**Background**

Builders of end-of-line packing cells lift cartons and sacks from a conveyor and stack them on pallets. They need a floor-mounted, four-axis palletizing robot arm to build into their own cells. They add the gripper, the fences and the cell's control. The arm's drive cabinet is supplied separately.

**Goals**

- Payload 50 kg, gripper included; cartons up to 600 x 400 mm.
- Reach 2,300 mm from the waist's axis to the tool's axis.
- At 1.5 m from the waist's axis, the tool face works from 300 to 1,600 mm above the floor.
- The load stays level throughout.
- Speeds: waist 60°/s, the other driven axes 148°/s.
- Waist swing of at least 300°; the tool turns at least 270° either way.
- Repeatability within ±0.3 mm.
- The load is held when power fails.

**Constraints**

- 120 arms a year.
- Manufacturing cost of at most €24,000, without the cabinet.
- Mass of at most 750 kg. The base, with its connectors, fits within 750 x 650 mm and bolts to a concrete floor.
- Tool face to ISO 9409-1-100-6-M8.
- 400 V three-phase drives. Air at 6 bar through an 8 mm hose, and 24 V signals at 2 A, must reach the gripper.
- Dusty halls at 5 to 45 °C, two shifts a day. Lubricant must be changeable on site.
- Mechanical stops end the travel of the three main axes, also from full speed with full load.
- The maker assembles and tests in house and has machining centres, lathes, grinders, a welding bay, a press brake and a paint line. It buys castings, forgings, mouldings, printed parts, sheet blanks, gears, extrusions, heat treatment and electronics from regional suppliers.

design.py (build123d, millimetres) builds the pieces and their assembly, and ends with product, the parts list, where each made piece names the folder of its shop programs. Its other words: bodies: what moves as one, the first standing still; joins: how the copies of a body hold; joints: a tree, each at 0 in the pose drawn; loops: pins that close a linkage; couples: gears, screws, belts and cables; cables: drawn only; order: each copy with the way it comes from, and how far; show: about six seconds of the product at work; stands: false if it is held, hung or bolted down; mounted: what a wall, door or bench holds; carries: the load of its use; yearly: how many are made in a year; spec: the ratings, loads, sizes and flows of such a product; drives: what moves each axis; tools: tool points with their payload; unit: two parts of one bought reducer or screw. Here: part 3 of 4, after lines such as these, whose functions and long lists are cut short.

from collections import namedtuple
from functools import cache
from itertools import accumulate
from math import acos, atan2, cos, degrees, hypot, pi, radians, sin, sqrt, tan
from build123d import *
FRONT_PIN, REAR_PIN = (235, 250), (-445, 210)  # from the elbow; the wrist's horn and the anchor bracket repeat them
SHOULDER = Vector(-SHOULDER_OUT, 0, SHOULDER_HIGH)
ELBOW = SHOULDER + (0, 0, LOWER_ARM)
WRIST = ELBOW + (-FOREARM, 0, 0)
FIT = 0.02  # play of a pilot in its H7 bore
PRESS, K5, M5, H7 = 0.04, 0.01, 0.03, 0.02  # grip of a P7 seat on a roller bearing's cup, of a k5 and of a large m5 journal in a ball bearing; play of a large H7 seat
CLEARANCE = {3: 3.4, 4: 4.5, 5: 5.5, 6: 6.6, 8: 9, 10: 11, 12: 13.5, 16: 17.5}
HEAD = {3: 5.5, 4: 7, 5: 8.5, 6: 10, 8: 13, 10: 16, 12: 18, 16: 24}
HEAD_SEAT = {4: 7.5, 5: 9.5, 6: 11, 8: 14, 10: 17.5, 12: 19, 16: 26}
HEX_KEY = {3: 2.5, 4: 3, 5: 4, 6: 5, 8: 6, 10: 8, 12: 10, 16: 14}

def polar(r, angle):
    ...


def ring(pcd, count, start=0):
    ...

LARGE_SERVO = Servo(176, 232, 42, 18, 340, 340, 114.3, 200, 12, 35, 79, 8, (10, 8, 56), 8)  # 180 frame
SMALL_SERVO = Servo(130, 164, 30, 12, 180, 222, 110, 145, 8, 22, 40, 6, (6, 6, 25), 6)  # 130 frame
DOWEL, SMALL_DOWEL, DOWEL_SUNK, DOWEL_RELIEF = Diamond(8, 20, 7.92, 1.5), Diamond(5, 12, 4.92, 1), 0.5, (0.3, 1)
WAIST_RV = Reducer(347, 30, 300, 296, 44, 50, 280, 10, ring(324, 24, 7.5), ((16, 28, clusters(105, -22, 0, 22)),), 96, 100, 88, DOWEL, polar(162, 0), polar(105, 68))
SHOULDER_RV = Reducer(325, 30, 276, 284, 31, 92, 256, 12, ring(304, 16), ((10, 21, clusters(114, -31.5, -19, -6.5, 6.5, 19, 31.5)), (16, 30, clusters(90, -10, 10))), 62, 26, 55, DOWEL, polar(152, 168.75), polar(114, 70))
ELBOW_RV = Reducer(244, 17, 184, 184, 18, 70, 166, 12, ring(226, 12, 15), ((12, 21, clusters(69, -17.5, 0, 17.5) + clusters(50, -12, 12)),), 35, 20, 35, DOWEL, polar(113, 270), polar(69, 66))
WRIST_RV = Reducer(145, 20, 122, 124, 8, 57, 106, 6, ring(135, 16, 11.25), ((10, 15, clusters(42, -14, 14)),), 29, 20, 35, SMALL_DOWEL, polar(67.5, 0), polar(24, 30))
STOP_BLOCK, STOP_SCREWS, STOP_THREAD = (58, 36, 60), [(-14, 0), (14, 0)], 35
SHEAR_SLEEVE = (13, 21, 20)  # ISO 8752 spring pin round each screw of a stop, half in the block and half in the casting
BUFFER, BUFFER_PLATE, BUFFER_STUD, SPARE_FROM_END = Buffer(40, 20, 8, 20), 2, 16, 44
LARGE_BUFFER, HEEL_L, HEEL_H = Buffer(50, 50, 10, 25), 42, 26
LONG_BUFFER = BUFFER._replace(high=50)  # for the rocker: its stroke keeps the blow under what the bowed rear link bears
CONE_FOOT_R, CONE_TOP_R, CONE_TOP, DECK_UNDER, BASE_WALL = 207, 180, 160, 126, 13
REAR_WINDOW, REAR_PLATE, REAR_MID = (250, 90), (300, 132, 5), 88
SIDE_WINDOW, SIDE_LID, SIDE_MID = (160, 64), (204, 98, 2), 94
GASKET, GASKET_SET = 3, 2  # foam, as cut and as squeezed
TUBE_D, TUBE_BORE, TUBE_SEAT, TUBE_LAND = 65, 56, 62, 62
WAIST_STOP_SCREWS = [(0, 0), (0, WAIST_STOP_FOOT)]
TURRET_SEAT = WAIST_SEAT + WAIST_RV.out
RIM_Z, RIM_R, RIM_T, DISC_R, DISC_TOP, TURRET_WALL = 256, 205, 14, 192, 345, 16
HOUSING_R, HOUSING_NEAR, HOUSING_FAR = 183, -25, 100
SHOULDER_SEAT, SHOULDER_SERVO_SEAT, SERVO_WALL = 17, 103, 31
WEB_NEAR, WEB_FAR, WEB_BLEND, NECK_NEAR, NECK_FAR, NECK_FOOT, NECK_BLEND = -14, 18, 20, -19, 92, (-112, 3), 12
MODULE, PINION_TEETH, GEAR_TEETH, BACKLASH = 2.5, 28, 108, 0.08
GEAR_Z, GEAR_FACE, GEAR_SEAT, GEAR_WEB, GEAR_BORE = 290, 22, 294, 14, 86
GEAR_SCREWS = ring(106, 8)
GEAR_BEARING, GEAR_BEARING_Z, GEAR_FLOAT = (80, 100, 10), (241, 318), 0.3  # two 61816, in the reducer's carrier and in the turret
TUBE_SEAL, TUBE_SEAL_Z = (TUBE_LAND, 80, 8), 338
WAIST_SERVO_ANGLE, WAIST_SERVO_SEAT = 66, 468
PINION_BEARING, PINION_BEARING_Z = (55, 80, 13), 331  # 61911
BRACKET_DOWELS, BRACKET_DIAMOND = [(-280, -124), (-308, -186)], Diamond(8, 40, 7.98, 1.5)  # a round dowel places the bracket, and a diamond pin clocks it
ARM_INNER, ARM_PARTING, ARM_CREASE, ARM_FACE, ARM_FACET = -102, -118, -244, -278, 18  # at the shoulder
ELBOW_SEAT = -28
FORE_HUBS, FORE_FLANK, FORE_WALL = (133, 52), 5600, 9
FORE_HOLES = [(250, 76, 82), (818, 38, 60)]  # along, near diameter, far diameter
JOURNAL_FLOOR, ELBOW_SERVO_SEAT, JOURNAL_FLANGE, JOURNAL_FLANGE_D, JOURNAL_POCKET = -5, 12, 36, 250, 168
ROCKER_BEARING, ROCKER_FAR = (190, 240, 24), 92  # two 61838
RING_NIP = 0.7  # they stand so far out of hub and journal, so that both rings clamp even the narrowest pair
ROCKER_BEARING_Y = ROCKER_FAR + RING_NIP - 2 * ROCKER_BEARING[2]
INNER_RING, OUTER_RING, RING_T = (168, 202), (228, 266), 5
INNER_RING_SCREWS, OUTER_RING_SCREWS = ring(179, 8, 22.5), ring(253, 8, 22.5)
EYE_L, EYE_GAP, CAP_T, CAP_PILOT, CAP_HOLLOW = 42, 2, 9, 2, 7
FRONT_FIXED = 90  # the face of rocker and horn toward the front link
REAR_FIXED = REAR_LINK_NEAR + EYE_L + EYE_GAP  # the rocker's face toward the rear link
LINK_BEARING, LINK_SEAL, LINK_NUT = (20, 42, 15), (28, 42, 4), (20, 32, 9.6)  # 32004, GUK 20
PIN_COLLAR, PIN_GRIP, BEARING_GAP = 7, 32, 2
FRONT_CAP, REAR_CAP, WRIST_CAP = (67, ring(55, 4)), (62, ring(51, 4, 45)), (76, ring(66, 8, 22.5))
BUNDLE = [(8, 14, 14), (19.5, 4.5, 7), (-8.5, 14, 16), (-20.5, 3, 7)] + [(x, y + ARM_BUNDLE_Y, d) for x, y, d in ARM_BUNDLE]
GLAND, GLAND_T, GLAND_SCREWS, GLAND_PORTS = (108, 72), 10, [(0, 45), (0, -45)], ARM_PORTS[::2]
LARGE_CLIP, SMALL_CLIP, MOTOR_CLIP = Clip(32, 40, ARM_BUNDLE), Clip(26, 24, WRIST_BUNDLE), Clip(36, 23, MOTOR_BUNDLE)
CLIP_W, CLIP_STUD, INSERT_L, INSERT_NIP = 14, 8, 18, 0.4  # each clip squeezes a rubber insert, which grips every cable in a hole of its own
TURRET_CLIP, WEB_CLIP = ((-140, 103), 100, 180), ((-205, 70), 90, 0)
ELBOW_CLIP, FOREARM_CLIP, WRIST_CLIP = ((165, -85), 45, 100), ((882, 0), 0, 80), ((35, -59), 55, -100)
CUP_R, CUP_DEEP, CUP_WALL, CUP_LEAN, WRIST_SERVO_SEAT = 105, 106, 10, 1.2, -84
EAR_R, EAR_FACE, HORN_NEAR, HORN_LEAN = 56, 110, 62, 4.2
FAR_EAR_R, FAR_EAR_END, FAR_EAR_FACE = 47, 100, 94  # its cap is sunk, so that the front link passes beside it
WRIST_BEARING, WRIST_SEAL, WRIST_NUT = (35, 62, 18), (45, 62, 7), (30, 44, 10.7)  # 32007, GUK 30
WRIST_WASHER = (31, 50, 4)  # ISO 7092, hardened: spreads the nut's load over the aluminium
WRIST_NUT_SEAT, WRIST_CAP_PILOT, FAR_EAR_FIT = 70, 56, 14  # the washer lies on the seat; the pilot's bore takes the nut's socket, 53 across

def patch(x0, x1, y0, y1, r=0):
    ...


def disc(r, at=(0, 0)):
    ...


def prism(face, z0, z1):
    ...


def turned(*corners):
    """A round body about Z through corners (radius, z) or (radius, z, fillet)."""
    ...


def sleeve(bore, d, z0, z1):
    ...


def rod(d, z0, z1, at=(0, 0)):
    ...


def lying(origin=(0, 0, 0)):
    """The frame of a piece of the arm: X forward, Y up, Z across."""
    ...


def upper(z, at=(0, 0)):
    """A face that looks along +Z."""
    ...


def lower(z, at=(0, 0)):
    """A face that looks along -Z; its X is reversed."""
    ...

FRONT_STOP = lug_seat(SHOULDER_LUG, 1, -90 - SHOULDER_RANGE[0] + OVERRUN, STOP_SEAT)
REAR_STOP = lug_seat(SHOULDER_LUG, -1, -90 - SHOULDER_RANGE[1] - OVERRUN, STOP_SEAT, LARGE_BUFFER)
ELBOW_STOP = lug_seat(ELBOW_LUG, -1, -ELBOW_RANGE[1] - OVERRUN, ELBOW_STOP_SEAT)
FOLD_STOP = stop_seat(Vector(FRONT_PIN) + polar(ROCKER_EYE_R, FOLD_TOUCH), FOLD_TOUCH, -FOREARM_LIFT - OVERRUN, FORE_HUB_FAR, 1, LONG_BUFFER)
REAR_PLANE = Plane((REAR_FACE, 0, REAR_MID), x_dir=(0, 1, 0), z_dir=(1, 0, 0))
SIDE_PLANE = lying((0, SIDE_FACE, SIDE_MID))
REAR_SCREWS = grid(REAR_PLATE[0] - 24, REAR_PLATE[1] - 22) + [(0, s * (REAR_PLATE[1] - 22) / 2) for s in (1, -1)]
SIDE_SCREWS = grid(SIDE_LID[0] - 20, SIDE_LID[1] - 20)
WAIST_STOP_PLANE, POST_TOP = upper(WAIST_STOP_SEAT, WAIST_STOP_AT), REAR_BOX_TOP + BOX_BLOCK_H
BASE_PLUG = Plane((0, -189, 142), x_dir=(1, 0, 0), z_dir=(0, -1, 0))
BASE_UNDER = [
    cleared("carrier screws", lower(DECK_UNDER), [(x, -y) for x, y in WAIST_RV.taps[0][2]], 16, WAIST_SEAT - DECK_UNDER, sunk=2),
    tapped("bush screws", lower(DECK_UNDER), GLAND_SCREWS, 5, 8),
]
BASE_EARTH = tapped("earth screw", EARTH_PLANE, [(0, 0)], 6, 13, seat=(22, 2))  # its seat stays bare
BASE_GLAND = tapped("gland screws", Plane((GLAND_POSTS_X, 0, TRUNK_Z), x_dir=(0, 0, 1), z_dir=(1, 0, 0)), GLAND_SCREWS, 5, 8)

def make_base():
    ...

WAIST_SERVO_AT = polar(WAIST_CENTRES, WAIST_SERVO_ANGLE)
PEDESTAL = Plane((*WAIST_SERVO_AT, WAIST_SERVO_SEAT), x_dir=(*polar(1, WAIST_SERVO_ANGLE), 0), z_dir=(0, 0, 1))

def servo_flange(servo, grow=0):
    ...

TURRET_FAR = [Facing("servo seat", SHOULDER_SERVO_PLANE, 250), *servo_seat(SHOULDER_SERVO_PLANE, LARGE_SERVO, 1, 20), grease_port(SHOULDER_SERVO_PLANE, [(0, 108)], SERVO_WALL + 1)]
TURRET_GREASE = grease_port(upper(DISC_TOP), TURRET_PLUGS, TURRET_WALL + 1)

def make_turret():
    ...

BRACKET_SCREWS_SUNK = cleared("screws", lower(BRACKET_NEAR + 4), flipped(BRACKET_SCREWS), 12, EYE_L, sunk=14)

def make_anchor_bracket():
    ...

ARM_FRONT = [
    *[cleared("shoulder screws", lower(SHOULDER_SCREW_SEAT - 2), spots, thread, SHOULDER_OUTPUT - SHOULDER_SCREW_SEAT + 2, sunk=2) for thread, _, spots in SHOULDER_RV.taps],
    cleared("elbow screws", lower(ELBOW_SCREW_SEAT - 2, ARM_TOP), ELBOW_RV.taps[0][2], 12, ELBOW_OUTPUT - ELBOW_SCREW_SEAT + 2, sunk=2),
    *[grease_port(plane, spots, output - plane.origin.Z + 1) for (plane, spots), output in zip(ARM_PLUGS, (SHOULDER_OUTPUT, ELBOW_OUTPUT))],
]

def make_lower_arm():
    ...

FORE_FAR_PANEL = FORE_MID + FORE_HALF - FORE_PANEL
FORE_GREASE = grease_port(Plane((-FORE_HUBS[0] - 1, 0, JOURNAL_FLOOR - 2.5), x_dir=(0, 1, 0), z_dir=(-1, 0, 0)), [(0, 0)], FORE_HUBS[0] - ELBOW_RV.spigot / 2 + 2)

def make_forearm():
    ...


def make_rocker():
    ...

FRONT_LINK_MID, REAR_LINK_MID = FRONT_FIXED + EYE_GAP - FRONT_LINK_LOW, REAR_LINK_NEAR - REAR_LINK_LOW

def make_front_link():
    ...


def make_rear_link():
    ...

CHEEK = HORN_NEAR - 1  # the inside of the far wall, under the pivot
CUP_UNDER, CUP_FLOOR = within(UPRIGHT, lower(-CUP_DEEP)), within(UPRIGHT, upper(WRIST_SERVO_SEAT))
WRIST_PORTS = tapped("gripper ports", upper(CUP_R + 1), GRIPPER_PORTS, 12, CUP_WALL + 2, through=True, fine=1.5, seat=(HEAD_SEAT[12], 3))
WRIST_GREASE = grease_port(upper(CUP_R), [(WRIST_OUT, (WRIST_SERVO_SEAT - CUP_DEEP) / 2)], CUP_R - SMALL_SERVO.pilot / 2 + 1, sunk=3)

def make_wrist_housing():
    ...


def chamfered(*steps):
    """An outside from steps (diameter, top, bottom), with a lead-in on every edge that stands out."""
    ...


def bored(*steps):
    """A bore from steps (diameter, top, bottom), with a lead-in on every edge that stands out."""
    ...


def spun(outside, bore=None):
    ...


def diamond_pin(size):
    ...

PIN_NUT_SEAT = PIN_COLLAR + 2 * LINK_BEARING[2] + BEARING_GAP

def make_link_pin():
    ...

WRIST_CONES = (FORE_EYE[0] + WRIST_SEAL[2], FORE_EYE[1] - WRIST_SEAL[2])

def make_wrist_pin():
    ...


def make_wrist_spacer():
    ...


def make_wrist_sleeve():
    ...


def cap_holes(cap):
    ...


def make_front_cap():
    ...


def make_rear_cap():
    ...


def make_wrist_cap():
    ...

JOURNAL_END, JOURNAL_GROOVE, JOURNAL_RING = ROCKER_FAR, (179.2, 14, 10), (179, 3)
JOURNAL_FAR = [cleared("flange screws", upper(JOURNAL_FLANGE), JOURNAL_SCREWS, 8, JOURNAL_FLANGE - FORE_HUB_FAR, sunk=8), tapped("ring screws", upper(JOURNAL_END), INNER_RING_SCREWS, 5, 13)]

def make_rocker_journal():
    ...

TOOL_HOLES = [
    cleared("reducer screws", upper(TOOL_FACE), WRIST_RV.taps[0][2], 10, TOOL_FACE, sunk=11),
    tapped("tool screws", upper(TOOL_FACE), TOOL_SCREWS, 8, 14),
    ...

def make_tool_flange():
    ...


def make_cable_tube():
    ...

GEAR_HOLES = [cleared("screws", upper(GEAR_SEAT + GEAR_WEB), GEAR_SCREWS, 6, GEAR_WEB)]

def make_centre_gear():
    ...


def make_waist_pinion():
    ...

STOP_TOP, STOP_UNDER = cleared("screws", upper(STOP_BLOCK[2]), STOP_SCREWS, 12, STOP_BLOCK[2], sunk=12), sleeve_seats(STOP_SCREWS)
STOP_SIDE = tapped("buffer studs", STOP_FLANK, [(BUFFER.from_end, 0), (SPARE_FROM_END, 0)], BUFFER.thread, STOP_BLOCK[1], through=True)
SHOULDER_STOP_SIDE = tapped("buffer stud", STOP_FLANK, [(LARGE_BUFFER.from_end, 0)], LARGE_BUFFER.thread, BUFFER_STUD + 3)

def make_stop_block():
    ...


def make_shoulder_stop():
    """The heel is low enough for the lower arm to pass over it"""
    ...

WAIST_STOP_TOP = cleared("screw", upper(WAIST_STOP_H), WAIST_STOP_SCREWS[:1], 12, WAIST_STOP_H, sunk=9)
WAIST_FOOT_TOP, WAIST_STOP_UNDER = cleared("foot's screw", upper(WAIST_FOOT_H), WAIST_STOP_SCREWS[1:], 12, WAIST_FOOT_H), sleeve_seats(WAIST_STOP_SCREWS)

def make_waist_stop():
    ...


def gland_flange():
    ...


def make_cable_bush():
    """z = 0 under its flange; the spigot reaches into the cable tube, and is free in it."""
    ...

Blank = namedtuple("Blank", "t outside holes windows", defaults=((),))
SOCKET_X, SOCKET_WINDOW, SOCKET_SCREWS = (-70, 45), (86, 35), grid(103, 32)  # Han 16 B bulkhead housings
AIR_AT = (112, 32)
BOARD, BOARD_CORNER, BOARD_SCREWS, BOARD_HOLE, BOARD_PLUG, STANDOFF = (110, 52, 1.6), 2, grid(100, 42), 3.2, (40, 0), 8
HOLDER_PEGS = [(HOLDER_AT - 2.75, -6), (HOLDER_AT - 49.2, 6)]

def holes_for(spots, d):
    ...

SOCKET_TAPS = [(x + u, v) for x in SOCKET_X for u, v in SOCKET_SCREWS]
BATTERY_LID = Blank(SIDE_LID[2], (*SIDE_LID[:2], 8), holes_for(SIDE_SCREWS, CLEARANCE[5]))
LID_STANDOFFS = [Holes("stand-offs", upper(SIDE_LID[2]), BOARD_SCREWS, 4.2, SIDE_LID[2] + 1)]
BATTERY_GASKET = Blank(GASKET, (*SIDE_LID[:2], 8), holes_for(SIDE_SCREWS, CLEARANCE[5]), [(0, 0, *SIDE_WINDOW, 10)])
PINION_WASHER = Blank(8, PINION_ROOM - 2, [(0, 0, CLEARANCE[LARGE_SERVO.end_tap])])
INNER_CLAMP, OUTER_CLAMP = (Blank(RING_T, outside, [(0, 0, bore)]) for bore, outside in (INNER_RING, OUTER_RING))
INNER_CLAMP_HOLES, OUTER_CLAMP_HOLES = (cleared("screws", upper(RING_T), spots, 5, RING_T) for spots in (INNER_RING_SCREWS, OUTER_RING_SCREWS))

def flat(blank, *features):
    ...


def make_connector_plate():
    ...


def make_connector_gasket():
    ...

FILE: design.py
def make_battery_lid():
    return flat(BATTERY_LID, *LID_STANDOFFS)


def make_battery_gasket():
    return flat(BATTERY_GASKET)


def make_inner_clamp_ring():
    return flat(INNER_CLAMP, INNER_CLAMP_HOLES)


def make_outer_clamp_ring():
    return flat(OUTER_CLAMP, OUTER_CLAMP_HOLES)


def make_pinion_washer():
    return flat(PINION_WASHER)


def make_battery_board():
    return flat(Blank(BOARD[2], (*BOARD[:2], BOARD_CORNER), holes_for(BOARD_SCREWS, BOARD_HOLE) + holes_for(HOLDER_PEGS, 2.6)))


# ================================================================ Bought parts
@cache
def screw(d, length):
    """ISO 4762."""
    tip, edge = min(0.12 * d, 0.6), 0.1 * d
    with BuildPart() as piece:
        add(turned((0, -length), (d / 2 - tip, -length), (d / 2, tip - length), (d / 2, 0), (HEAD[d] / 2, 0), (HEAD[d] / 2, d - edge), (HEAD[d] / 2 - edge, d), (0, d)))
        with BuildSketch(Plane.XY.offset(d)):
            RegularPolygon(HEX_KEY[d] / 2, 6, major_radius=False)
        extrude(amount=-0.55 * d, mode=Mode.SUBTRACT)
    return piece.part


def make_plug_screw():
    """DIN 906, M10 x 1: closes a grease port."""
    with BuildPart() as piece:
        add(turned((0, -8), (4.4, -8), (5, -7.4), (5, 0), (0, 0)))
        with BuildSketch():
            RegularPolygon(2.5, 6, major_radius=False)
        extrude(amount=-5, mode=Mode.SUBTRACT)
    return piece.part


def o_ring(bore, cord):
    with BuildPart() as piece:
        Torus((bore + cord) / 2, cord / 2)
    return piece.part


def face_groove(bore, cord, z, way):
    """The groove for an O-ring in a face that looks that way along Z."""
    return sleeve(bore - 0.35 * cord, bore + 2.35 * cord, *sorted((z + way, z - way * 0.8 * cord)))


def spigot_groove(d, cord, z):
    """The groove for an O-ring round a spigot."""
    return sleeve(d - 1.6 * cord, d + 2, z - 0.675 * cord, z + 0.675 * cord)


def lip_seal(bore, d, width):
    """The lip looks along +Z."""
    r, big = bore / 2, d / 2
    return turned((big, 0), (big, width), (big - 1.5, width), (big - 1.5, 1.5), (r + 2.5, 1.5), (r + 2.5, width - 0.5), (r + 1, width - 0.5), (r, width - 1.5), (r + 0.8, 0))


def taper_cone(bore, d, width):
    """Inner ring and rollers of a tapered roller bearing; its back is on z = 0."""
    r, step = bore / 2, (d - bore) / 2
    return turned((r + 0.6, 0), (r + 0.45 * step, 0), (r + 0.45 * step, 2), (r + 0.84 * step, 3), (r + 0.62 * step, width - 1), (r + 0.3 * step, width - 1), (r + 0.3 * step, width), (r + 0.6, width), (r, width - 0.6), (r, 0.6))


def taper_cup(bore, d, width):
    r, step = bore / 2, (d - bore) / 2
    return turned((r + 0.84 * step + 0.05, 3), (d / 2, 3), (d / 2, width - 0.6), (d / 2 - 0.6, width), (r + 0.62 * step + 0.05, width), (r + 0.62 * step + 0.05, width - 1))


def ball_race(bore, d, width, outer):
    """One ring of a deep-groove ball bearing; the inner one carries the row of balls."""
    r, step = bore / 2, (d - bore) / 2
    with BuildPart() as race:
        add(sleeve(d - 0.6 * step, d, 0, width) if outer else sleeve(bore, bore + 0.6 * step, 0, width))
        with Locations((0, 0, width / 2)):
            Torus(r + step / 2, 0.28 * step + 0.04 * outer, mode=Mode.SUBTRACT if outer else Mode.ADD)
    return race.part


def locknut(bore, d, width):
    with BuildPart() as nut:
        add(turned((bore / 2, 0), (d / 2 - 3, 0), (d / 2, 1.5), (d / 2, width), (bore / 2, width)))
        with PolarLocations(d / 2, 4):
            Box(4, 4, 3 * width, mode=Mode.SUBTRACT)
    return nut.part


def dowel(d, length):
    """ISO 2338."""
    edge = 0.1 * d
    return turned((0, 0), (d / 2 - edge, 0), (d / 2, edge), (d / 2, length - edge), (d / 2 - edge, length), (0, length))


def make_shear_sleeve():
    bore, d, length = SHEAR_SLEEVE
    with BuildPart() as piece:
        add(spun(chamfered((d, length / 2, -length / 2)), [(bore / 2, length / 2), (bore / 2, -length / 2)]))
        add(prism(patch(0, d, -1, 1), -length, length), mode=Mode.SUBTRACT)
    return piece.part


def buffer_pad(size):
    return turned((0, BUFFER_PLATE), (size.d / 2, BUFFER_PLATE), (size.d / 2, size.high, 3), (0, size.high))


def buffer_back(size):
    r, length = size.thread / 2, BUFFER_STUD
    return turned((0, -length), (r - 0.6, -length), (r, 0.6 - length), (r, 0), (size.d / 2, 0), (size.d / 2, BUFFER_PLATE), (0, BUFFER_PLATE))


# ---------------------------------------------------------------- Servos: z = 0 on the flange, the shaft along +Z, the sockets on +X
SERVO_RINGS = {LARGE_SERVO: (124, 3), SMALL_SERVO: (116, 2.5)}
SERVO_PILOT_L, SERVO_SEAL_W = 3.5, 7  # the shaft seal lies flush in the pilot, its lip toward the grease
Inside = namedtuple("Inside", "bore rotor journal seal bearing front stator rear brake encoder")  # the last five: from, to
SERVO_INSIDE = {
    LARGE_SERVO: Inside(150, 92, 40, 55, 80, (-28, -10), (-210, -48), (-244, -226), (-292, -252), (-326, -302)),
    SMALL_SERVO: Inside(110, 64, 25, 40, 52, (-21, -6), (-118, -32), (-141, -126), (-172, -146), (-212, -186)),
}
SOCKETS = {LARGE_SERVO: ((-225, 34), (-305, 22)), SMALL_SERVO: ((-140, 28), (-201, 22))}  # power, encoder: along, diameter
SOCKET_L, PLUG_L, ENCODER_R = 16, 42, 43


def socket_face(servo, k):
    return (ENCODER_R + 4 if k and servo.length > servo.body else servo.square / 2) + SOCKET_L


@cache
def servo_case(servo):
    inside, half = SERVO_INSIDE[servo], servo.square / 2
    with BuildPart() as case:
        with BuildSketch():
            RectangleRounded(servo.square, servo.square, 8)
            with GridLocations(servo.square, servo.square, 2, 2):
                Circle(servo.flute, mode=Mode.SUBTRACT)
        extrude(amount=-servo.body)
        chamfer(case.faces().sort_by(Axis.Z)[0].edges(), 2)
        extrude(servo_flange(servo), amount=-servo.flange_t)
        add(rod(servo.pilot - FIT, 0, SERVO_PILOT_L))
        if servo.length > servo.body:
            add(turned((0, -servo.body), (ENCODER_R, -servo.body), (ENCODER_R, -servo.length, 3), (0, -servo.length)))
            add([prism(patch(20, ENCODER_R + 4, -19, 19, 3).rotate(Axis.Z, a), 3 - servo.length, -servo.body) for a in (0, 90)])
        # A groove beside each corner, and the seams of the end shields
        groove = half - servo.flute - 7
        add([prism(patch(half - 1.5, half + 1, y - 2, y + 2).rotate(Axis.Z, a), -servo.body, -servo.flange_t) for y in (-groove, groove) for a in range(0, 360, 90)], mode=Mode.SUBTRACT)
        for z in (inside.stator[1] + 6, inside.rear[1] + 4):
            add(prism(patch(-half - 1, half + 1, -half - 1, half + 1) - patch(0.7 - half, half - 0.7, 0.7 - half, half - 0.7), z - 0.5, z + 0.5), mode=Mode.SUBTRACT)
        for k, (z, d) in enumerate(SOCKETS[servo]):
            add(Plane.YZ.offset(socket_face(servo, k)).location * prism(patch(-d / 2 - 4, d / 2 + 4, z - d / 2 - 4, z + d / 2 + 4, 3), -SOCKET_L - 2, 3 - SOCKET_L))
            add(Plane.YZ.offset(socket_face(servo, k)).location * rod(d, -SOCKET_L, 0, (0, z)))
        rooms = [(inside.journal + 1, 5, inside.encoder[1]), (inside.bearing, *inside.front), (inside.bore, inside.rear[1], inside.front[0]), (inside.bearing, *inside.rear), (inside.bore - 20, *inside.brake), (70, inside.encoder[0] - 3, inside.encoder[1])]
        add([rod(d, *sorted(zs)) for d, *zs in rooms], mode=Mode.SUBTRACT)
        add(rod(inside.seal, SERVO_PILOT_L - SERVO_SEAL_W, SERVO_PILOT_L), mode=Mode.SUBTRACT)
        add([rod(CLEARANCE[servo.screw], -servo.flange_t - 1, 1, spot) for spot in ring(servo.pcd, 4, 45)], mode=Mode.SUBTRACT)
        add(face_groove(*SERVO_RINGS[servo], 0, 1), mode=Mode.SUBTRACT)
    return case.part


@cache
def servo_stator(servo):
    inside = SERVO_INSIDE[servo]
    (z0, z1), r, big = inside.stator, inside.rotor / 2 + 1, inside.bore / 2
    return turned((r, z0), (r + 4, z0), (r + 4, z0 - 7, 3), (big - 8, z0 - 7, 3), (big - 8, z0), (big, z0), (big, z1), (big - 8, z1), (big - 8, z1 + 9, 3), (r + 4, z1 + 9, 3), (r + 4, z1), (r, z1))


@cache
def servo_brake(servo):
    inside = SERVO_INSIDE[servo]
    (z0, z1), r, big = inside.brake, inside.journal / 2 + 1, inside.bore / 2 - 10
    return turned((r, z0), (big, z0), (big, z1), (r, z1), (r, z1 - 3), (big - 9, z1 - 3), (big - 9, z1 - 9), (r, z1 - 9))


@cache
def servo_encoder(servo):
    z0, z1 = SERVO_INSIDE[servo].encoder
    return turned((0, z0), (30, z0), (30, z1), (6, z1), (6, z1 - 8), (24, z1 - 8), (24, z1 - 13), (0, z1 - 13))


@cache
def servo_bearing(servo):
    inside = SERVO_INSIDE[servo]
    return sleeve(inside.journal + 0.06, inside.bearing, 0, inside.front[1] - inside.front[0])


@cache
def servo_seal(servo):
    inside = SERVO_INSIDE[servo]
    return lip_seal(inside.journal, inside.seal, SERVO_SEAL_W)


def key_place(servo):
    width, height, length = servo.key
    return Plane((servo.shaft / 2 + 0.4 * height - height, 0, servo.shaft_l - length / 2 - 4), x_dir=(0, 0, 1), z_dir=(1, 0, 0))


@cache
def key(servo):
    """DIN 6885 A."""
    with BuildPart() as piece:
        with BuildSketch():
            SlotOverall(servo.key[2], servo.key[0])
        extrude(amount=servo.key[1])
    return piece.part


@cache
def servo_rotor(servo):
    inside = SERVO_INSIDE[servo]
    brake, encoder = inside.brake[1], inside.encoder[1]
    steps = [(servo.shaft, servo.shaft_l, servo.shoulder), (inside.journal, servo.shoulder, inside.front[0] - 0.1), (inside.journal + 10, inside.front[0] - 0.1, inside.stator[1]), (inside.rotor, *inside.stator[::-1]),
             (inside.journal + 10, inside.stator[0], inside.rear[1] + 0.1), (inside.journal, inside.rear[1] + 0.1, brake - 3.3), (inside.bore - 42, brake - 3.3, brake - 8.7), (inside.journal, brake - 8.7, inside.brake[0]), (10, inside.brake[0], encoder - 9), (44, encoder - 9, encoder - 12)]
    with BuildPart() as rotor:
        add(spun(chamfered(*steps)))
        add(key_place(servo).location * key(servo), mode=Mode.SUBTRACT)
        add(rod(servo.end_tap, servo.shaft_l - 2.5 * servo.end_tap, servo.shaft_l), mode=Mode.SUBTRACT)
    return rotor.part


@cache
def servo_plug(d):
    """A keyed, right-angled round plug: z = 0 on the socket's face, the cable leaves along +X."""
    with BuildPart() as plug:
        add(turned((d / 2, -9), (d / 2 + 4, -9), (d / 2 + 4, 8), (d / 2 - 2, 9), (d / 2 - 2, d + 8, 4), (0, d + 8), (0, 0), (d / 2, 0)))
        add(Plane.YZ.location * rod(d - 7, 0, PLUG_L, (0, plug_height(d))))
    return plug.part


def plug_height(d):
    return d / 2 + 8


# ---------------------------------------------------------------- Cycloidal reducers; teeth aren't drawn
Levels = namedtuple("Levels", "back rear discs front race planets planet_r")
CRANKS = (90, 210, 330)
OUTPUT_RINGS = {WAIST_RV: (250, 3), SHOULDER_RV: (243, 3), ELBOW_RV: (155, 2.5), WRIST_RV: (100, 1.5)}
SEAT_RINGS = {WAIST_RV: (300, 3), SHOULDER_RV: (279, 3), ELBOW_RV: (190, 3), WRIST_RV: (120, 2)}
# Where the screws stand close round the spigot, the case's O-ring lies on the spigot, so far behind the seat; the others lie in the flange's face
SPIGOT_RINGS = {SHOULDER_RV: 10, WRIST_RV: 3.5}


def levels(rv):
    """Along a reducer: its input end, both main bearings, the discs and the planet gears."""
    back = -rv.spigot_l - 2
    length = rv.out - back
    width, front = round(0.13 * length), rv.out - round(0.25 * length)
    planets = (back - 14, back - 2) if rv is WAIST_RV else (rv.out - 0.16 * length, rv.out - 0.04 * length)
    return Levels(back, (back + 3, back + 3 + width), (back + 4 + width, front - width - 1), (front - width, front), round(0.88 * rv.carrier), planets, rv.crank_r - rv.pinion / 2 - 0.5)


def crank_spots(rv):
    return [polar(rv.crank_r, a) for a in CRANKS]


def pillars(rv, grow, z0, z1):
    mid, r = (rv.hollow + levels(rv).race) / 4, (levels(rv).race - rv.hollow) / 4 - 0.045 * rv.carrier
    return [rod(2 * (r + grow), z0, z1, polar(mid, a + 60)) for a in CRANKS]


@cache
def reducer_case(rv):
    at, bore, nose = levels(rv), rv.carrier / 2 + 0.5, rv.out - (7 if rv in (WAIST_RV, WRIST_RV) else 5)
    with BuildPart() as case:
        add(spun(chamfered((rv.nose, nose, rv.flange_t), (rv.flange, rv.flange_t, 0), (rv.spigot - FIT, 0, -rv.spigot_l)),
                 [(bore, nose), (bore, at.discs[1] + 1), (bore - 4, at.discs[1] + 1), (bore - 4, at.discs[0] - 1), (bore, at.discs[0] - 1), (bore, -rv.spigot_l)]))
        add([rod(CLEARANCE[rv.screw], -1, rv.flange_t + 1, spot) for spot in rv.screws] + [rod(rv.dowel[0], -1, rv.flange_t + 1, rv.case_dowel)], mode=Mode.SUBTRACT)
        add(spigot_groove(rv.spigot, SEAT_RINGS[rv][1], -SPIGOT_RINGS[rv]) if rv in SPIGOT_RINGS else face_groove(*SEAT_RINGS[rv], 0, -1), mode=Mode.SUBTRACT)
    return case.part


@cache
def reducer_carrier(rv):
    at, crank = levels(rv), 0.11 * rv.carrier
    with BuildPart() as carrier:
        add(spun(chamfered((rv.carrier - FIT, rv.out, at.front[1]), (at.race, at.front[1], at.front[0]))))
        add(rod(at.race, at.back, at.rear[1]))
        add(pillars(rv, 0, at.rear[1], at.front[0]))
        add([rod(crank, at.back, rv.out, spot) for spot in crank_spots(rv)], mode=Mode.SUBTRACT)
        if rv is WAIST_RV:
            add([rod(GEAR_BEARING[1], at.back, TURRET_SEAT - GEAR_BEARING_Z[0]), rod(GEAR_BEARING[1] - 6, at.back, at.rear[1] - 2), rod(rv.hollow, at.back, at.front[1]), rod(TUBE_D + 1, at.back, rv.out)], mode=Mode.SUBTRACT)
        else:
            add([rod(rv.hollow, at.back, at.front[0] + 12), rod(rv.pinion + 2, at.back, rv.out)], mode=Mode.SUBTRACT)
            add([rod(2 * at.planet_r + 3, at.planets[0] - 1, rv.out, spot) for spot in crank_spots(rv)], mode=Mode.SUBTRACT)
        add([rod(thread, rv.out - depth, rv.out, spot) for thread, depth, spots in rv.taps for spot in spots], mode=Mode.SUBTRACT)
        add(rod(rv.dowel[0], rv.out - rv.dowel[1] / 2 - 2, rv.out, rv.carrier_dowel), mode=Mode.SUBTRACT)
        add(face_groove(*OUTPUT_RINGS[rv], rv.out, 1), mode=Mode.SUBTRACT)
    return carrier.part


@cache
def reducer_bearing(rv):
    at = levels(rv)
    return sleeve(at.race, rv.carrier + 0.92, 0, at.front[1] - at.front[0])


@cache
def reducer_disc(rv):
    at = levels(rv)
    thick = (at.discs[1] - at.discs[0]) / 2 - 0.25
    with BuildPart() as cycloid:
        add(sleeve(rv.hollow + 3, rv.carrier - 9.6, 0, thick))
        add(pillars(rv, 2, 0, thick), mode=Mode.SUBTRACT)
        add([rod(0.15 * rv.carrier, 0, thick, spot) for spot in crank_spots(rv)], mode=Mode.SUBTRACT)
    return cycloid.part


ECCENTRIC = 1


@cache
def reducer_crank(rv):
    at = levels(rv)
    middle = sum(at.discs) / 2
    with BuildPart() as crank:
        add(rod(0.11 * rv.carrier, min(at.back, at.planets[0]), max(at.front[1], at.planets[1])))
        add([rod(0.15 * rv.carrier, at.discs[0], middle, (ECCENTRIC, 0)), rod(0.15 * rv.carrier, middle, at.discs[1], (-ECCENTRIC, 0))])
        add(rod(2 * at.planet_r, *at.planets))
    return crank.part


def input_floor(servo):
    """The web that the screw clamps to the shaft's end."""
    return servo.shaft_l, servo.shaft_l + 10


@cache
def input_gear(rv, servo, seat):
    """Keyed on the servo's shaft, whose flange lies that far behind the reducer's seat; z = 0 on that flange. It bottoms on the shaft's end, and its hub stays clear of the shoulder."""
    top, (floor, web), mouth = seat + levels(rv).planets[1], input_floor(servo), servo.shoulder + 1
    with BuildPart() as gear:
        add(spun(chamfered((rv.pinion, top, floor + 7), (rv.hollow - 2, floor + 7, mouth)), bored((HEAD_SEAT[servo.end_tap], top, web), (CLEARANCE[servo.end_tap], web, floor), (servo.shaft + 0.02, floor, mouth))))
        add(prism(patch(0, servo.shaft / 2 + 0.4 * servo.key[1] + 0.1, -servo.key[0] / 2, servo.key[0] / 2), servo.shoulder, floor), mode=Mode.SUBTRACT)
    return gear.part


def make_centre_shaft():
    """The waist reducer's hollow input gear, with a journal at each end, at its height above the floor."""
    at, (low, high), (journal, _, width) = levels(WAIST_RV), GEAR_BEARING_Z, GEAR_BEARING
    top, flange, planets = high + width, GEAR_SEAT - 14, (TURRET_SEAT - at.planets[0] + 1, TURRET_SEAT - at.planets[1] - 1)
    steps = [(journal + K5, top, high), (GEAR_BORE - FIT, high, GEAR_SEAT), (122, GEAR_SEAT, flange), (GEAR_BORE, flange, planets[0]), (WAIST_RV.pinion, *planets),
             (GEAR_BORE, planets[1], low + width), (journal + K5, low + width, low)]
    with BuildPart() as shaft:
        add(spun(chamfered(*steps), bored((TUBE_D + 3, top, low))))
        add([rod(6, GEAR_SEAT - 14, GEAR_SEAT, spot) for spot in GEAR_SCREWS], mode=Mode.SUBTRACT)
    return shaft.part


# ---------------------------------------------------------------- Fittings of the base
SOCKET_FLANGE, SOCKET_BACK = 4, 22


def make_harness_socket():
    with BuildPart() as socket:
        add(prism(patch(-56.5, 56.5, -21.5, 21.5, 4), 0, SOCKET_FLANGE))
        add(prism(patch(-46.5, 46.5, -21.5, 21.5, 5), SOCKET_FLANGE, 27))
        add(prism(patch(-39.5, 39.5, -17, 17, 3), -SOCKET_BACK, 0))
        add(prism(patch(-40, 40, -17, 17, 3), 14, 27), mode=Mode.SUBTRACT)
        add([rod(3, 8, 14, (x, y)) for x in range(-28, 29, 8) for y in (-7, 7)] + [rod(CLEARANCE[4], 0, SOCKET_FLANGE, spot) for spot in SOCKET_SCREWS], mode=Mode.SUBTRACT)
    return socket.part


def make_gland():
    """Grips each cable in a hole of its own. The harness runs along +Z."""
    with BuildPart() as gland:
        with BuildSketch():
            add(gland_flange())
            add([disc(d / 2, (x, y)) for x, y, d in BUNDLE], mode=Mode.SUBTRACT)
        extrude(amount=GLAND_T)
    return gland.part


def grommet(hole):
    """Lines a hole in the forearm's far wall: z = 0 on the wall's outside."""
    r, lip, wall = hole / 2, 2.5, FORE_WALL - 1
    return turned((r - 3, lip, 2), (r + 2.5, lip, 1), (r + 2.5, 0), (r, 0), (r, -wall), (r + 2.5, -wall), (r + 2.5, -wall - lip, 1), (r - 3, -wall - lip, 2))


def clip(size):
    """A slit pipe clip on a stud, drawn shut by the screw through its ears: z = 0 on its seat, the harness runs along X."""
    r, high = size.bore / 2, size.high
    with BuildPart() as piece:
        add(turned((0, -CLIP_STUD), (3.4, -CLIP_STUD), (4, 0.6 - CLIP_STUD), (4, 0), (6.5, 0), (6.5, high - r - 0.5), (0, high - r - 0.5)))
        add(Pos(0, 0, high) * Plane.YZ.location * sleeve(size.bore, size.bore + 5, -CLIP_W / 2, CLIP_W / 2))
        add(prism(patch(-CLIP_W / 2, CLIP_W / 2, r + 1, r + 11), high - 4, high + 4))
        add(prism(patch(-CLIP_W, CLIP_W, r - 2, r + 12), high - 1, high + 1), mode=Mode.SUBTRACT)
        add(Pos(0, r + 6.5, high + 4) * screw(4, 10))
    return piece.part


def clip_insert(size):
    """As it is squeezed onto its cables, which run along +Z."""
    with BuildPart() as insert:
        with BuildSketch():
            Circle((size.bore + INSERT_NIP) / 2)
            add([disc(d / 2, (x, y)) for x, y, d in size.cables], mode=Mode.SUBTRACT)
        extrude(amount=INSERT_L)
    return insert.part


LUG_T, LUG_L, LUG_BARREL = 1, 24, 7


def make_earth_lug():
    with BuildPart() as lug:
        add([rod(12, 0, LUG_T), prism(patch(0, LUG_L - 6, -2.5, 2.5), 0, LUG_T), Plane.YZ.location * rod(LUG_BARREL, LUG_L - 10, LUG_L, (0, LUG_BARREL / 2 - 0.5))])
        add(rod(6.4, 0, LUG_T), mode=Mode.SUBTRACT)
    return lug.part


FITTING_L = 16


def wall_fitting(bore):
    """Screws through a wall by its M12 x 1.5 thread: z = 0 under its hexagon."""
    with BuildPart() as fitting:
        add(turned((0, -FITTING_L), (5.4, -FITTING_L), (6, 0.6 - FITTING_L), (6, 0), (7, 0), (7, 16), (0, 16)))
        with BuildSketch():
            RegularPolygon(8, 6, major_radius=False)
        extrude(amount=6)
        add(rod(bore, -FITTING_L if bore < 8 else 7, 16), mode=Mode.SUBTRACT)
    return fitting.part


# ================================================================ Places
FLIP = Rot(0, 180, 0)


def up(z):
    return Pos(0, 0, z)


def far(joint, y, spot=(0, 0)):
    """At a joint of the arm, looking along +y."""
    return lying(joint).location * upper(y, spot).location


def near(joint, y, spot=(0, 0)):
    return lying(joint).location * lower(y, spot).location


def over(frame, spots, z):
    return [frame * Pos(x, y, z) for x, y in spots]


def seats(frame, holes):
    """Where the screws' heads bear."""
    return over(frame * holes.plane.location, holes.spots, -holes.seat_depth)


HERE = Location()
ON_SHOULDER, ON_ELBOW, ON_WRIST = (lying(joint).location for joint in (SHOULDER, ELBOW, WRIST))
RV1, RV2, RV3, RV4 = lower(TURRET_SEAT).location * Rot(0, 0, 180), near(SHOULDER, SHOULDER_SEAT), near(ELBOW, ELBOW_SEAT), ON_WRIST * CUP_UNDER.location
S1, S2, S3, S4 = PEDESTAL.location * FLIP * Rot(0, 0, -90), near(SHOULDER, SHOULDER_SERVO_SEAT), near(ELBOW, ELBOW_SERVO_SEAT), ON_WRIST * CUP_FLOOR.location * FLIP
SERVO_GAPS = SHOULDER_SERVO_SEAT - SHOULDER_SEAT, ELBOW_SERVO_SEAT - ELBOW_SEAT, CUP_DEEP + WRIST_SERVO_SEAT
TOOL = RV4 * up(WRIST_RV.out)
# The pinion meets the centre gear with a gap, the gear with a tooth
PINION_PLACE, GEAR_TURN = Pos(*WAIST_SERVO_AT) * Rot(0, 0, WAIST_SERVO_ANGLE + 180 + 180 / PINION_TEETH), Rot(0, 0, WAIST_SERVO_ANGLE)
ROTOR1 = PINION_PLACE * up(WAIST_SERVO_SEAT) * Rot(180, 0, 0)
# Link pivots, z = 0 on the eye that holds the pin: bracket, rocker rear, rocker front, horn
PIVOTS = [far(SHOULDER, WEB_NEAR, REAR_PIN), near(ELBOW, REAR_FIXED, REAR_PIN), far(ELBOW, FRONT_FIXED, FRONT_PIN), far(WRIST, FRONT_FIXED, FRONT_PIN)]
FIXED_EYES = [EYE_L, ROCKER_FAR - REAR_FIXED, EYE_L, EYE_L]
LINK_CAPS = [place for p, eye in zip(PIVOTS, FIXED_EYES) for place in (p * up(-eye) * FLIP, p * up(EYE_GAP + EYE_L))]
LINK_BEARINGS = [place for p in PIVOTS for place in (p * up(PIN_COLLAR), p * up(PIN_NUT_SEAT) * FLIP)]
WRIST_BEARINGS = [far(WRIST, WRIST_CONES[0]), near(WRIST, WRIST_CONES[1])]
WRIST_CAPS = [near(WRIST, -EAR_FACE), far(WRIST, FAR_EAR_FACE)]
STOPS = [frame * seat.location for frame, seat in ((ON_SHOULDER, FRONT_STOP), (ON_ELBOW, ELBOW_STOP), (ON_ELBOW, FOLD_STOP), (ON_SHOULDER, REAR_STOP))]
WAIST_STOP_PLACE = WAIST_STOP_PLANE.location
SHEAR_SLEEVES = [p for stop in STOPS for p in over(stop, STOP_SCREWS, 0)] + over(WAIST_STOP_PLACE, WAIST_STOP_SCREWS, 0)
# Case and carrier of each reducer in turn; each pin's head points into the reducer, and its X runs through the reducer's axis
REDUCER_DOWELS = [
    frame * Pos(x, y, z) * Rot(0, 0, degrees(atan2(y, x))) * way * up(-DOWEL_SUNK)
    for frame, rv in ((RV1, WAIST_RV), (RV2, SHOULDER_RV), (RV3, ELBOW_RV), (RV4, WRIST_RV)) for (x, y), z, way in ((rv.case_dowel, 0, HERE), (rv.carrier_dowel, rv.out, FLIP))]
BRACKET_DOWEL_LINE = Vector(BRACKET_DOWELS[0]) - Vector(BRACKET_DOWELS[1])
BRACKET_DIAMOND_PLACE = far(SHOULDER, WEB_NEAR, BRACKET_DOWELS[1]) * Rot(0, 0, degrees(atan2(BRACKET_DOWEL_LINE.Y, BRACKET_DOWEL_LINE.X))) * FLIP * up(-DOWEL_SUNK)
PLATE, LID = REAR_PLANE.location * up(GASKET_SET), SIDE_PLANE.location * up(GASKET_SET)
PLATE_FACE, BOARD_PLACE = PLATE * up(REAR_PLATE[2]), LID * up(SIDE_LID[2] - STANDOFF) * FLIP
HARNESS_SOCKETS = [PLATE_FACE * Pos(x, 0, 0) for x in SOCKET_X]
# Every gear room has an inlet at one end of its reducer and an outlet at the other
GREASE_PLUGS = [
    BASE_PLUG.location, *seats(HERE, TURRET_GREASE), *seats(ON_SHOULDER, ARM_FRONT[3]), *seats(ON_SHOULDER, ARM_FRONT[4]),
    *seats(HERE, TURRET_FAR[3]), *seats(ON_ELBOW, FORE_GREASE), *seats(ON_WRIST, WRIST_GREASE), *seats(TOOL, TOOL_HOLES[3])]
# One buffer on the shoulder's front block, two on the elbow's, the long one and the large one
BUFFERS = [seats(stop, STOP_SIDE)[0] for stop in STOPS[:2]]
BUFFERS += [BUFFERS[1] * up(-STOP_BLOCK[1]) * FLIP, seats(STOPS[2], STOP_SIDE)[0], *seats(STOPS[3], SHOULDER_STOP_SIDE)]
EARTH = seats(HERE, BASE_EARTH)[0]
# Glands of base and lower arm: the faces that they lie on, and their own places
GLAND_SEATS = [BASE_GLAND.plane.location, *[far(SHOULDER, ARM_INNER, (0, y)) for y in GLAND_PORTS]]
TURNED_OVER = up(GLAND_T) * Rot(180, 0, 0)
GLANDS = [GLAND_SEATS[0] * TURNED_OVER, GLAND_SEATS[1] * TURNED_OVER, GLAND_SEATS[2]]
BUSHES = [up(DECK_UNDER) * FLIP, up(DISC_TOP)]
LARGE_CLIPS = [near(SHOULDER, HOUSING_NEAR, TURRET_CLIP[0]) * Rot(0, 0, TURRET_CLIP[1]), far(ELBOW, FORE_FAR_PANEL, ELBOW_CLIP[0]) * Rot(0, 0, ELBOW_CLIP[1])]

SMALL_CLIPS = [far(ELBOW, FORE_FAR_PANEL, FOREARM_CLIP[0]) * Rot(0, 0, FOREARM_CLIP[1]), near(WRIST, CHEEK, WRIST_CLIP[0]) * Rot(0, 0, 180 - WRIST_CLIP[1])]
CLIPS = {"Large": LARGE_CLIPS, "Small": SMALL_CLIPS, "Motor": [far(SHOULDER, WEB_FAR, WEB_CLIP[0]) * Rot(0, 0, WEB_CLIP[1])]}
LARGE_INSERTS, SMALL_INSERTS, MOTOR_INSERTS = (
    [place * Pos(-INSERT_L / 2, 0, size.high) * Plane.YZ.location * Rot(0, 0, turn) for place, (*_, turn) in zip(places, rows)]
    for places, size, rows in zip(CLIPS.values(), (LARGE_CLIP, SMALL_CLIP, MOTOR_CLIP), ((TURRET_CLIP, ELBOW_CLIP), (FOREARM_CLIP, WRIST_CLIP), (WEB_CLIP,))))
GRIPPER_AIR, GRIPPER_SOCKET = seats(ON_WRIST, WRIST_PORTS)
AIR_UNIONS = [PLATE_FACE * Pos(*AIR_AT), GRIPPER_AIR]
SERVOS = [(S1, LARGE_SERVO), (S2, LARGE_SERVO), (S3, SMALL_SERVO), (S4, SMALL_SERVO)]


def plug_place(frame, servo, k):
    """A plug on a servo's power (0) or encoder (1) socket; its cable leaves sideways, or at a turn of 90 toward the flange."""
    turn = next(turns[k] for place, turns in ((S1, (0, 0)), (S2, (90, 180)), (S3, (180, 180)), (S4, (90, 130))) if place is frame)
    return frame * Plane.YZ.offset(socket_face(servo, k)).location * Pos(0, SOCKETS[servo][k][0]) * Rot(0, 0, turn)


def servo_bearings(frame, servo):
    return [frame * up(z) for z, _ in (SERVO_INSIDE[servo].front, SERVO_INSIDE[servo].rear)]


def main_bearings(frame, rv):
    return [frame * up(z) for z, _ in (levels(rv).front, levels(rv).rear)]


def discs(frame, rv):
    z0, z1 = levels(rv).discs
    return [frame * Pos(ECCENTRIC, 0, z0), frame * Pos(-ECCENTRIC, 0, (z0 + z1) / 2 + 0.25)]


def ring_place(frame, size, z, way):
    return frame * up(z - way * 0.4 * size[1])


if __name__ == "__main__":
    L, S = LARGE_SERVO, SMALL_SERVO
    front_cap, rear_cap, wrist_cap, link_pin, stop_block, plug_screw = make_front_cap(), make_rear_cap(), make_wrist_cap(), make_link_pin(), make_stop_block(), make_plug_screw()
    link_cone, link_cup, link_seal, link_nut = taper_cone(*LINK_BEARING), taper_cup(*LINK_BEARING), lip_seal(*LINK_SEAL), locknut(*LINK_NUT)
    wrist_cone, wrist_cup, wrist_seal = taper_cone(*WRIST_BEARING), taper_cup(*WRIST_BEARING), lip_seal(*WRIST_SEAL)
    rocker_inner, rocker_outer = ball_race(*ROCKER_BEARING, False), ball_race(*ROCKER_BEARING, True)
    gear_inner, gear_outer = ball_race(*GEAR_BEARING, False), ball_race(*GEAR_BEARING, True)
    buffer, buffer_plate, shear_sleeve, harness_socket, standoff = buffer_pad(BUFFER), buffer_back(BUFFER), make_shear_sleeve(), make_harness_socket(), sleeve(3, 4.2, 0, STANDOFF)
    gland, bush, large_clip, small_clip, large_insert, small_insert = make_gland(), make_cable_bush(), clip(LARGE_CLIP), clip(SMALL_CLIP), clip_insert(LARGE_CLIP), clip_insert(SMALL_CLIP)
    seal_seat = up(SERVO_PILOT_L - SERVO_SEAL_W)
    rocker_bearings = [far(ELBOW, ROCKER_BEARING_Y + k * ROCKER_BEARING[2]) for k in range(2)]
    assembly = Compound(children=[
        # Base
        HERE * make_base(),  # Base-1
        HERE * make_cable_tube(),  # Cable tube-1
        WAIST_STOP_PLACE * make_waist_stop(),  # Waist stop-1
        seats(WAIST_STOP_PLACE, WAIST_STOP_TOP)[0] * screw(12, 80),  # Waist stop screw-1
        seats(WAIST_STOP_PLACE, WAIST_FOOT_TOP)[0] * screw(12, 65),  # Waist stop foot screw-1
        REAR_PLANE.location * make_connector_gasket(),  # Connector gasket-1
        PLATE * make_connector_plate(),  # Connector plate-1
        *[p * screw(5, 16) for p in over(PLATE_FACE, REAR_SCREWS, 0)],  # Plate screw
        *[p * harness_socket for p in HARNESS_SOCKETS],  # Harness socket
        *[p * screw(4, 10) for p in over(PLATE_FACE, SOCKET_TAPS, SOCKET_FLANGE)],  # Socket screw
        *[p * wall_fitting(6) for p in AIR_UNIONS],  # Air union
        EARTH * make_earth_lug(),  # Earth lug-1
        EARTH * up(LUG_T) * screw(6, 10),  # Earth screw-1
        SIDE_PLANE.location * make_battery_gasket(),  # Battery gasket-1
        LID * make_battery_lid(),  # Battery lid-1
        *[p * screw(5, 10) for p in over(LID, SIDE_SCREWS, SIDE_LID[2])],  # Lid screw
        *[p * FLIP * standoff for p in over(LID, BOARD_SCREWS, SIDE_LID[2])],  # Stand-off
        BOARD_PLACE * make_battery_board(),  # Battery board-1
        *[p * screw(3, 6) for p in over(BOARD_PLACE, BOARD_SCREWS, BOARD[2])],  # Board screw
        *[p * plug_screw for p in GREASE_PLUGS],  # Grease plug
        # Holders of the harness
        *[p * gland for p in GLANDS],  # Cable gland
        *[p * screw(5, 16) for seat in GLAND_SEATS for p in over(seat, GLAND_SCREWS, GLAND_T)],  # Gland screw
        *[p * large_clip for p in LARGE_CLIPS],  # Large harness clip
        *[p * small_clip for p in SMALL_CLIPS],  # Small harness clip
        CLIPS["Motor"][0] * clip(MOTOR_CLIP),  # Motor harness clip-1
        *[p * large_insert for p in LARGE_INSERTS],  # Large clip insert
        *[p * small_insert for p in SMALL_INSERTS],  # Small clip insert
        MOTOR_INSERTS[0] * clip_insert(MOTOR_CLIP),  # Motor clip insert-1
        *[p * bush for p in BUSHES],  # Cable bush
        *[p * screw(5, 16) for place in BUSHES for p in over(place, GLAND_SCREWS, GLAND_T)],  # Bush screw
        far(ELBOW, FORE_FAR_PANEL, (FORE_HOLES[0][0], 0)) * grommet(FORE_HOLES[0][2]),  # Large grommet-1
        far(ELBOW, FORE_FAR_PANEL, (FORE_HOLES[1][0], 0)) * grommet(FORE_HOLES[1][2]),  # Small grommet-1
        # Dowels of the reducers
        *[p * diamond_pin(DOWEL) for p in REDUCER_DOWELS[:6]],  # Reducer dowel
        *[p * diamond_pin(SMALL_DOWEL) for p in REDUCER_DOWELS[6:]],  # Wrist dowel
        # Axis 1
        HERE * make_turret(),  # Turret-1
        RV1 * reducer_case(WAIST_RV),  # Waist reducer case-1
        RV1 * reducer_carrier(WAIST_RV),  # Waist carrier-1
        *[p * reducer_bearing(WAIST_RV) for p in main_bearings(RV1, WAIST_RV)],  # Waist main bearing
        *[p * reducer_disc(WAIST_RV) for p in discs(RV1, WAIST_RV)],  # Waist cycloid disc
        *[p * reducer_crank(WAIST_RV) for p in over(RV1, crank_spots(WAIST_RV), 0)],  # Waist crankshaft
        GEAR_TURN * make_centre_shaft(),  # Waist input gear-1
        ring_place(RV1, SEAT_RINGS[WAIST_RV], 0, -1) * o_ring(*SEAT_RINGS[WAIST_RV]),  # Waist case O-ring-1
        ring_place(RV1, OUTPUT_RINGS[WAIST_RV], WAIST_RV.out, 1) * o_ring(*OUTPUT_RINGS[WAIST_RV]),  # Waist output O-ring-1
        *[p * screw(10, 50) for p in over(RV1, WAIST_RV.screws, WAIST_RV.flange_t)],  # Waist case screw
        *[p * screw(16, 55) for p in seats(HERE, BASE_UNDER[0])],  # Waist carrier screw
        GEAR_TURN * make_centre_gear(),  # Centre gear-1
        *[p * screw(6, 25) for p in seats(GEAR_TURN, GEAR_HOLES[0])],  # Gear screw
        *[up(z) * gear_inner for z in GEAR_BEARING_Z],  # Gear bearing inner ring
        *[up(z) * gear_outer for z in GEAR_BEARING_Z],  # Gear bearing outer ring
        up(TUBE_SEAL_Z) * FLIP * lip_seal(*TUBE_SEAL),  # Tube seal-1
        PINION_PLACE * make_waist_pinion(),  # Waist pinion-1
        upper(PINION_BEARING_Z, WAIST_SERVO_AT).location * ball_race(*PINION_BEARING, False),  # Pinion bearing inner ring-1
        upper(PINION_BEARING_Z, WAIST_SERVO_AT).location * ball_race(*PINION_BEARING, True),  # Pinion bearing outer ring-1
        ROTOR1 * up(L.shaft_l + 2) * make_pinion_washer(),  # Pinion washer-1
        ROTOR1 * up(L.shaft_l + 2 + PINION_WASHER.t) * screw(L.end_tap, 25),  # Pinion screw-1
        # Axis 2
        RV2 * reducer_case(SHOULDER_RV),  # Shoulder reducer case-1
        RV2 * reducer_carrier(SHOULDER_RV),  # Shoulder carrier-1
        *[p * reducer_bearing(SHOULDER_RV) for p in main_bearings(RV2, SHOULDER_RV)],  # Shoulder main bearing
        *[p * reducer_disc(SHOULDER_RV) for p in discs(RV2, SHOULDER_RV)],  # Shoulder cycloid disc
        *[p * reducer_crank(SHOULDER_RV) for p in over(RV2, crank_spots(SHOULDER_RV), 0)],  # Shoulder crankshaft
        S2 * input_gear(SHOULDER_RV, L, SERVO_GAPS[0]),  # Shoulder input gear-1
        S2 * up(input_floor(L)[1]) * screw(L.end_tap, 25),  # Shoulder gear screw-1
        RV2 * up(-SPIGOT_RINGS[SHOULDER_RV]) * o_ring(*SEAT_RINGS[SHOULDER_RV]),  # Shoulder case O-ring-1
        ring_place(RV2, OUTPUT_RINGS[SHOULDER_RV], SHOULDER_RV.out, 1) * o_ring(*OUTPUT_RINGS[SHOULDER_RV]),  # Shoulder output O-ring-1
        *[p * screw(12, 50) for p in over(RV2, SHOULDER_RV.screws, SHOULDER_RV.flange_t)],  # Shoulder case screw
        ON_SHOULDER * make_lower_arm(),  # Lower arm-1
        *[p * screw(10, 70) for p in seats(ON_SHOULDER, ARM_FRONT[0])],  # Shoulder outer screw
        *[p * screw(16, 80) for p in seats(ON_SHOULDER, ARM_FRONT[1])],  # Shoulder inner screw
        ON_SHOULDER * make_anchor_bracket(),  # Anchor bracket-1
        *[p * screw(12, 50) for p in seats(ON_SHOULDER, BRACKET_SCREWS_SUNK)],  # Bracket screw
        far(SHOULDER, WEB_NEAR - 20, BRACKET_DOWELS[0]) * dowel(8, 40),  # Bracket dowel
        BRACKET_DIAMOND_PLACE * diamond_pin(BRACKET_DIAMOND),  # Bracket diamond pin
        # Stops of shoulder, elbow and rocker
        *[p * stop_block for p in STOPS[:3]],  # Stop block
        STOPS[3] * make_shoulder_stop(),  # Shoulder stop-1
        *[p * screw(12, 80) for stop in STOPS for p in seats(stop, STOP_TOP)],  # Stop screw
        *[p * shear_sleeve for p in SHEAR_SLEEVES],  # Shear sleeve
        *[p * buffer for p in BUFFERS[:3]],  # Buffer
        *[p * buffer_plate for p in BUFFERS[:3]],  # Buffer plate
        BUFFERS[3] * buffer_pad(LONG_BUFFER),  # Long buffer-1
        BUFFERS[3] * buffer_back(LONG_BUFFER),  # Long buffer plate-1
        BUFFERS[4] * buffer_pad(LARGE_BUFFER),  # Large buffer-1
        BUFFERS[4] * buffer_back(LARGE_BUFFER),  # Large buffer plate-1
        # Axis 3
        ON_ELBOW * make_forearm(),  # Forearm-1
        RV3 * reducer_case(ELBOW_RV),  # Elbow reducer case-1
        RV3 * reducer_carrier(ELBOW_RV),  # Elbow carrier-1
        *[p * reducer_bearing(ELBOW_RV) for p in main_bearings(RV3, ELBOW_RV)],  # Elbow main bearing
        *[p * reducer_disc(ELBOW_RV) for p in discs(RV3, ELBOW_RV)],  # Elbow cycloid disc
        *[p * reducer_crank(ELBOW_RV) for p in over(RV3, crank_spots(ELBOW_RV), 0)],  # Elbow crankshaft
        S3 * input_gear(ELBOW_RV, S, SERVO_GAPS[1]),  # Elbow input gear-1
        ring_place(RV3, SEAT_RINGS[ELBOW_RV], 0, -1) * o_ring(*SEAT_RINGS[ELBOW_RV]),  # Elbow case O-ring-1
        ring_place(RV3, OUTPUT_RINGS[ELBOW_RV], ELBOW_RV.out, 1) * o_ring(*OUTPUT_RINGS[ELBOW_RV]),  # Elbow output O-ring-1
        *[p * screw(12, 35) for p in over(RV3, ELBOW_RV.screws, ELBOW_RV.flange_t)],  # Elbow case screw
        *[p * screw(12, 50) for p in seats(ON_SHOULDER, ARM_FRONT[2])],  # Elbow output screw
        ON_ELBOW * make_rocker_journal(),  # Rocker journal-1
        far(ELBOW, sum(JOURNAL_GROOVE[1:]) / 2) * o_ring(*JOURNAL_RING),  # Journal O-ring-1
        *[p * screw(8, 20) for p in seats(ON_ELBOW, JOURNAL_FAR[0])],  # Journal screw
        # Rocker and links
        ON_ELBOW * make_rocker(),  # Rocker-1
        *[p * rocker_inner for p in rocker_bearings],  # Rocker bearing inner ring
        *[p * rocker_outer for p in rocker_bearings],  # Rocker bearing outer ring
        far(ELBOW, ROCKER_FAR + RING_NIP) * make_inner_clamp_ring(),  # Inner clamp ring-1
        far(ELBOW, ROCKER_FAR + RING_NIP) * make_outer_clamp_ring(),  # Outer clamp ring-1
        *[p * screw(5, 16) for p in over(ON_ELBOW, INNER_RING_SCREWS + OUTER_RING_SCREWS, ROCKER_FAR + RING_NIP + RING_T)],  # Ring screw
        far(SHOULDER, REAR_LINK_MID, REAR_PIN) * make_rear_link(),  # Rear link-1
        far(ELBOW, FRONT_LINK_MID, FRONT_PIN) * make_front_link(),  # Front link-1
        *[p * link_pin for p in PIVOTS],  # Link pin
        *[p * link_cone for p in LINK_BEARINGS],  # Link bearing cone
        *[p * link_cup for p in LINK_BEARINGS],  # Link bearing cup
        *[p * up(EYE_GAP) * link_seal for p in PIVOTS],  # Link seal
        *[place * link_nut for p in PIVOTS for place in (p * up(-PIN_GRIP) * FLIP, p * up(PIN_NUT_SEAT))],  # Link locknut
        *[p * rear_cap for p in LINK_CAPS[:4]],  # Rear cap
        *[p * front_cap for p in LINK_CAPS[4:]],  # Front cap
        *[p * screw(4, 12) for k, place in enumerate(LINK_CAPS) for p in seats(place, cap_holes(REAR_CAP if k < 4 else FRONT_CAP))],  # Link cap screw
        # Wrist and axis 4
        ON_WRIST * make_wrist_housing(),  # Wrist housing-1
        ON_WRIST * make_wrist_pin(),  # Wrist pin-1
        far(WRIST, WRIST_CONES[1]) * make_wrist_spacer(),  # Wrist spacer-1
        far(WRIST, WRIST_CONES[0] + WRIST_BEARING[2]) * make_wrist_sleeve(),  # Wrist sleeve-1
        *[p * wrist_cone for p in WRIST_BEARINGS],  # Wrist bearing cone
        *[p * wrist_cup for p in WRIST_BEARINGS],  # Wrist bearing cup
        *[p * up(-WRIST_SEAL[2]) * wrist_seal for p in WRIST_BEARINGS],  # Wrist seal
        far(WRIST, WRIST_NUT_SEAT) * sleeve(*WRIST_WASHER[:2], 0, WRIST_WASHER[2]),  # Wrist washer-1
        far(WRIST, WRIST_NUT_SEAT + WRIST_WASHER[2]) * locknut(*WRIST_NUT),  # Wrist locknut-1
        *[p * wrist_cap for p in WRIST_CAPS],  # Wrist cap
        *[p * screw(4, 12) for place in WRIST_CAPS for p in seats(place, cap_holes(WRIST_CAP))],  # Wrist cap screw
        RV4 * reducer_case(WRIST_RV),  # Wrist reducer case-1
        RV4 * reducer_carrier(WRIST_RV),  # Wrist carrier-1
        *[p * reducer_bearing(WRIST_RV) for p in main_bearings(RV4, WRIST_RV)],  # Wrist main bearing
        *[p * reducer_disc(WRIST_RV) for p in discs(RV4, WRIST_RV)],  # Wrist cycloid disc
        *[p * reducer_crank(WRIST_RV) for p in over(RV4, crank_spots(WRIST_RV), 0)],  # Wrist crankshaft
        S4 * input_gear(WRIST_RV, S, SERVO_GAPS[2]),  # Wrist input gear-1
        *[p * up(input_floor(S)[1]) * screw(S.end_tap, 20) for p in (S3, S4)],  # Small gear screw
        RV4 * up(-SPIGOT_RINGS[WRIST_RV]) * o_ring(*SEAT_RINGS[WRIST_RV]),  # Wrist case O-ring-1
        ring_place(RV4, OUTPUT_RINGS[WRIST_RV], WRIST_RV.out, 1) * o_ring(*OUTPUT_RINGS[WRIST_RV]),  # Wrist output O-ring-1
        *[p * screw(6, 40) for p in over(RV4, WRIST_RV.screws, WRIST_RV.flange_t)],  # Wrist case screw
        GRIPPER_SOCKET * wall_fitting(9),  # Gripper socket-1
        TOOL * make_tool_flange(),  # Tool flange-1
        *[p * screw(10, 25) for p in seats(TOOL, TOOL_HOLES[0])],  # Flange screw
        # Servos of axes 1 and 2
        *[p * servo_case(L) for p in (S1, S2)],  # Large servo case
        *[p * servo_stator(L) for p in (S1, S2)],  # Large servo stator
        *[p * servo_brake(L) for p in (S1, S2)],  # Large servo brake
        *[p * servo_encoder(L) for p in (S1, S2)],  # Large servo encoder
        *[p * servo_bearing(L) for frame in (S1, S2) for p in servo_bearings(frame, L)],  # Large servo bearing
        *[p * seal_seat * servo_seal(L) for p in (S1, S2)],  # Large servo seal
        *[p * servo_rotor(L) for p in (ROTOR1, S2)],  # Large servo rotor
        *[p * key_place(L).location * key(L) for p in (ROTOR1, S2)],  # Large key
        *[ring_place(p, SERVO_RINGS[L], 0, 1) * o_ring(*SERVO_RINGS[L]) for p in (S1, S2)],  # Large servo O-ring
        *[p * screw(12, 35) for frame in (S1, S2) for p in over(frame * FLIP, ring(L.pcd, 4, 45), L.flange_t)],  # Large servo screw
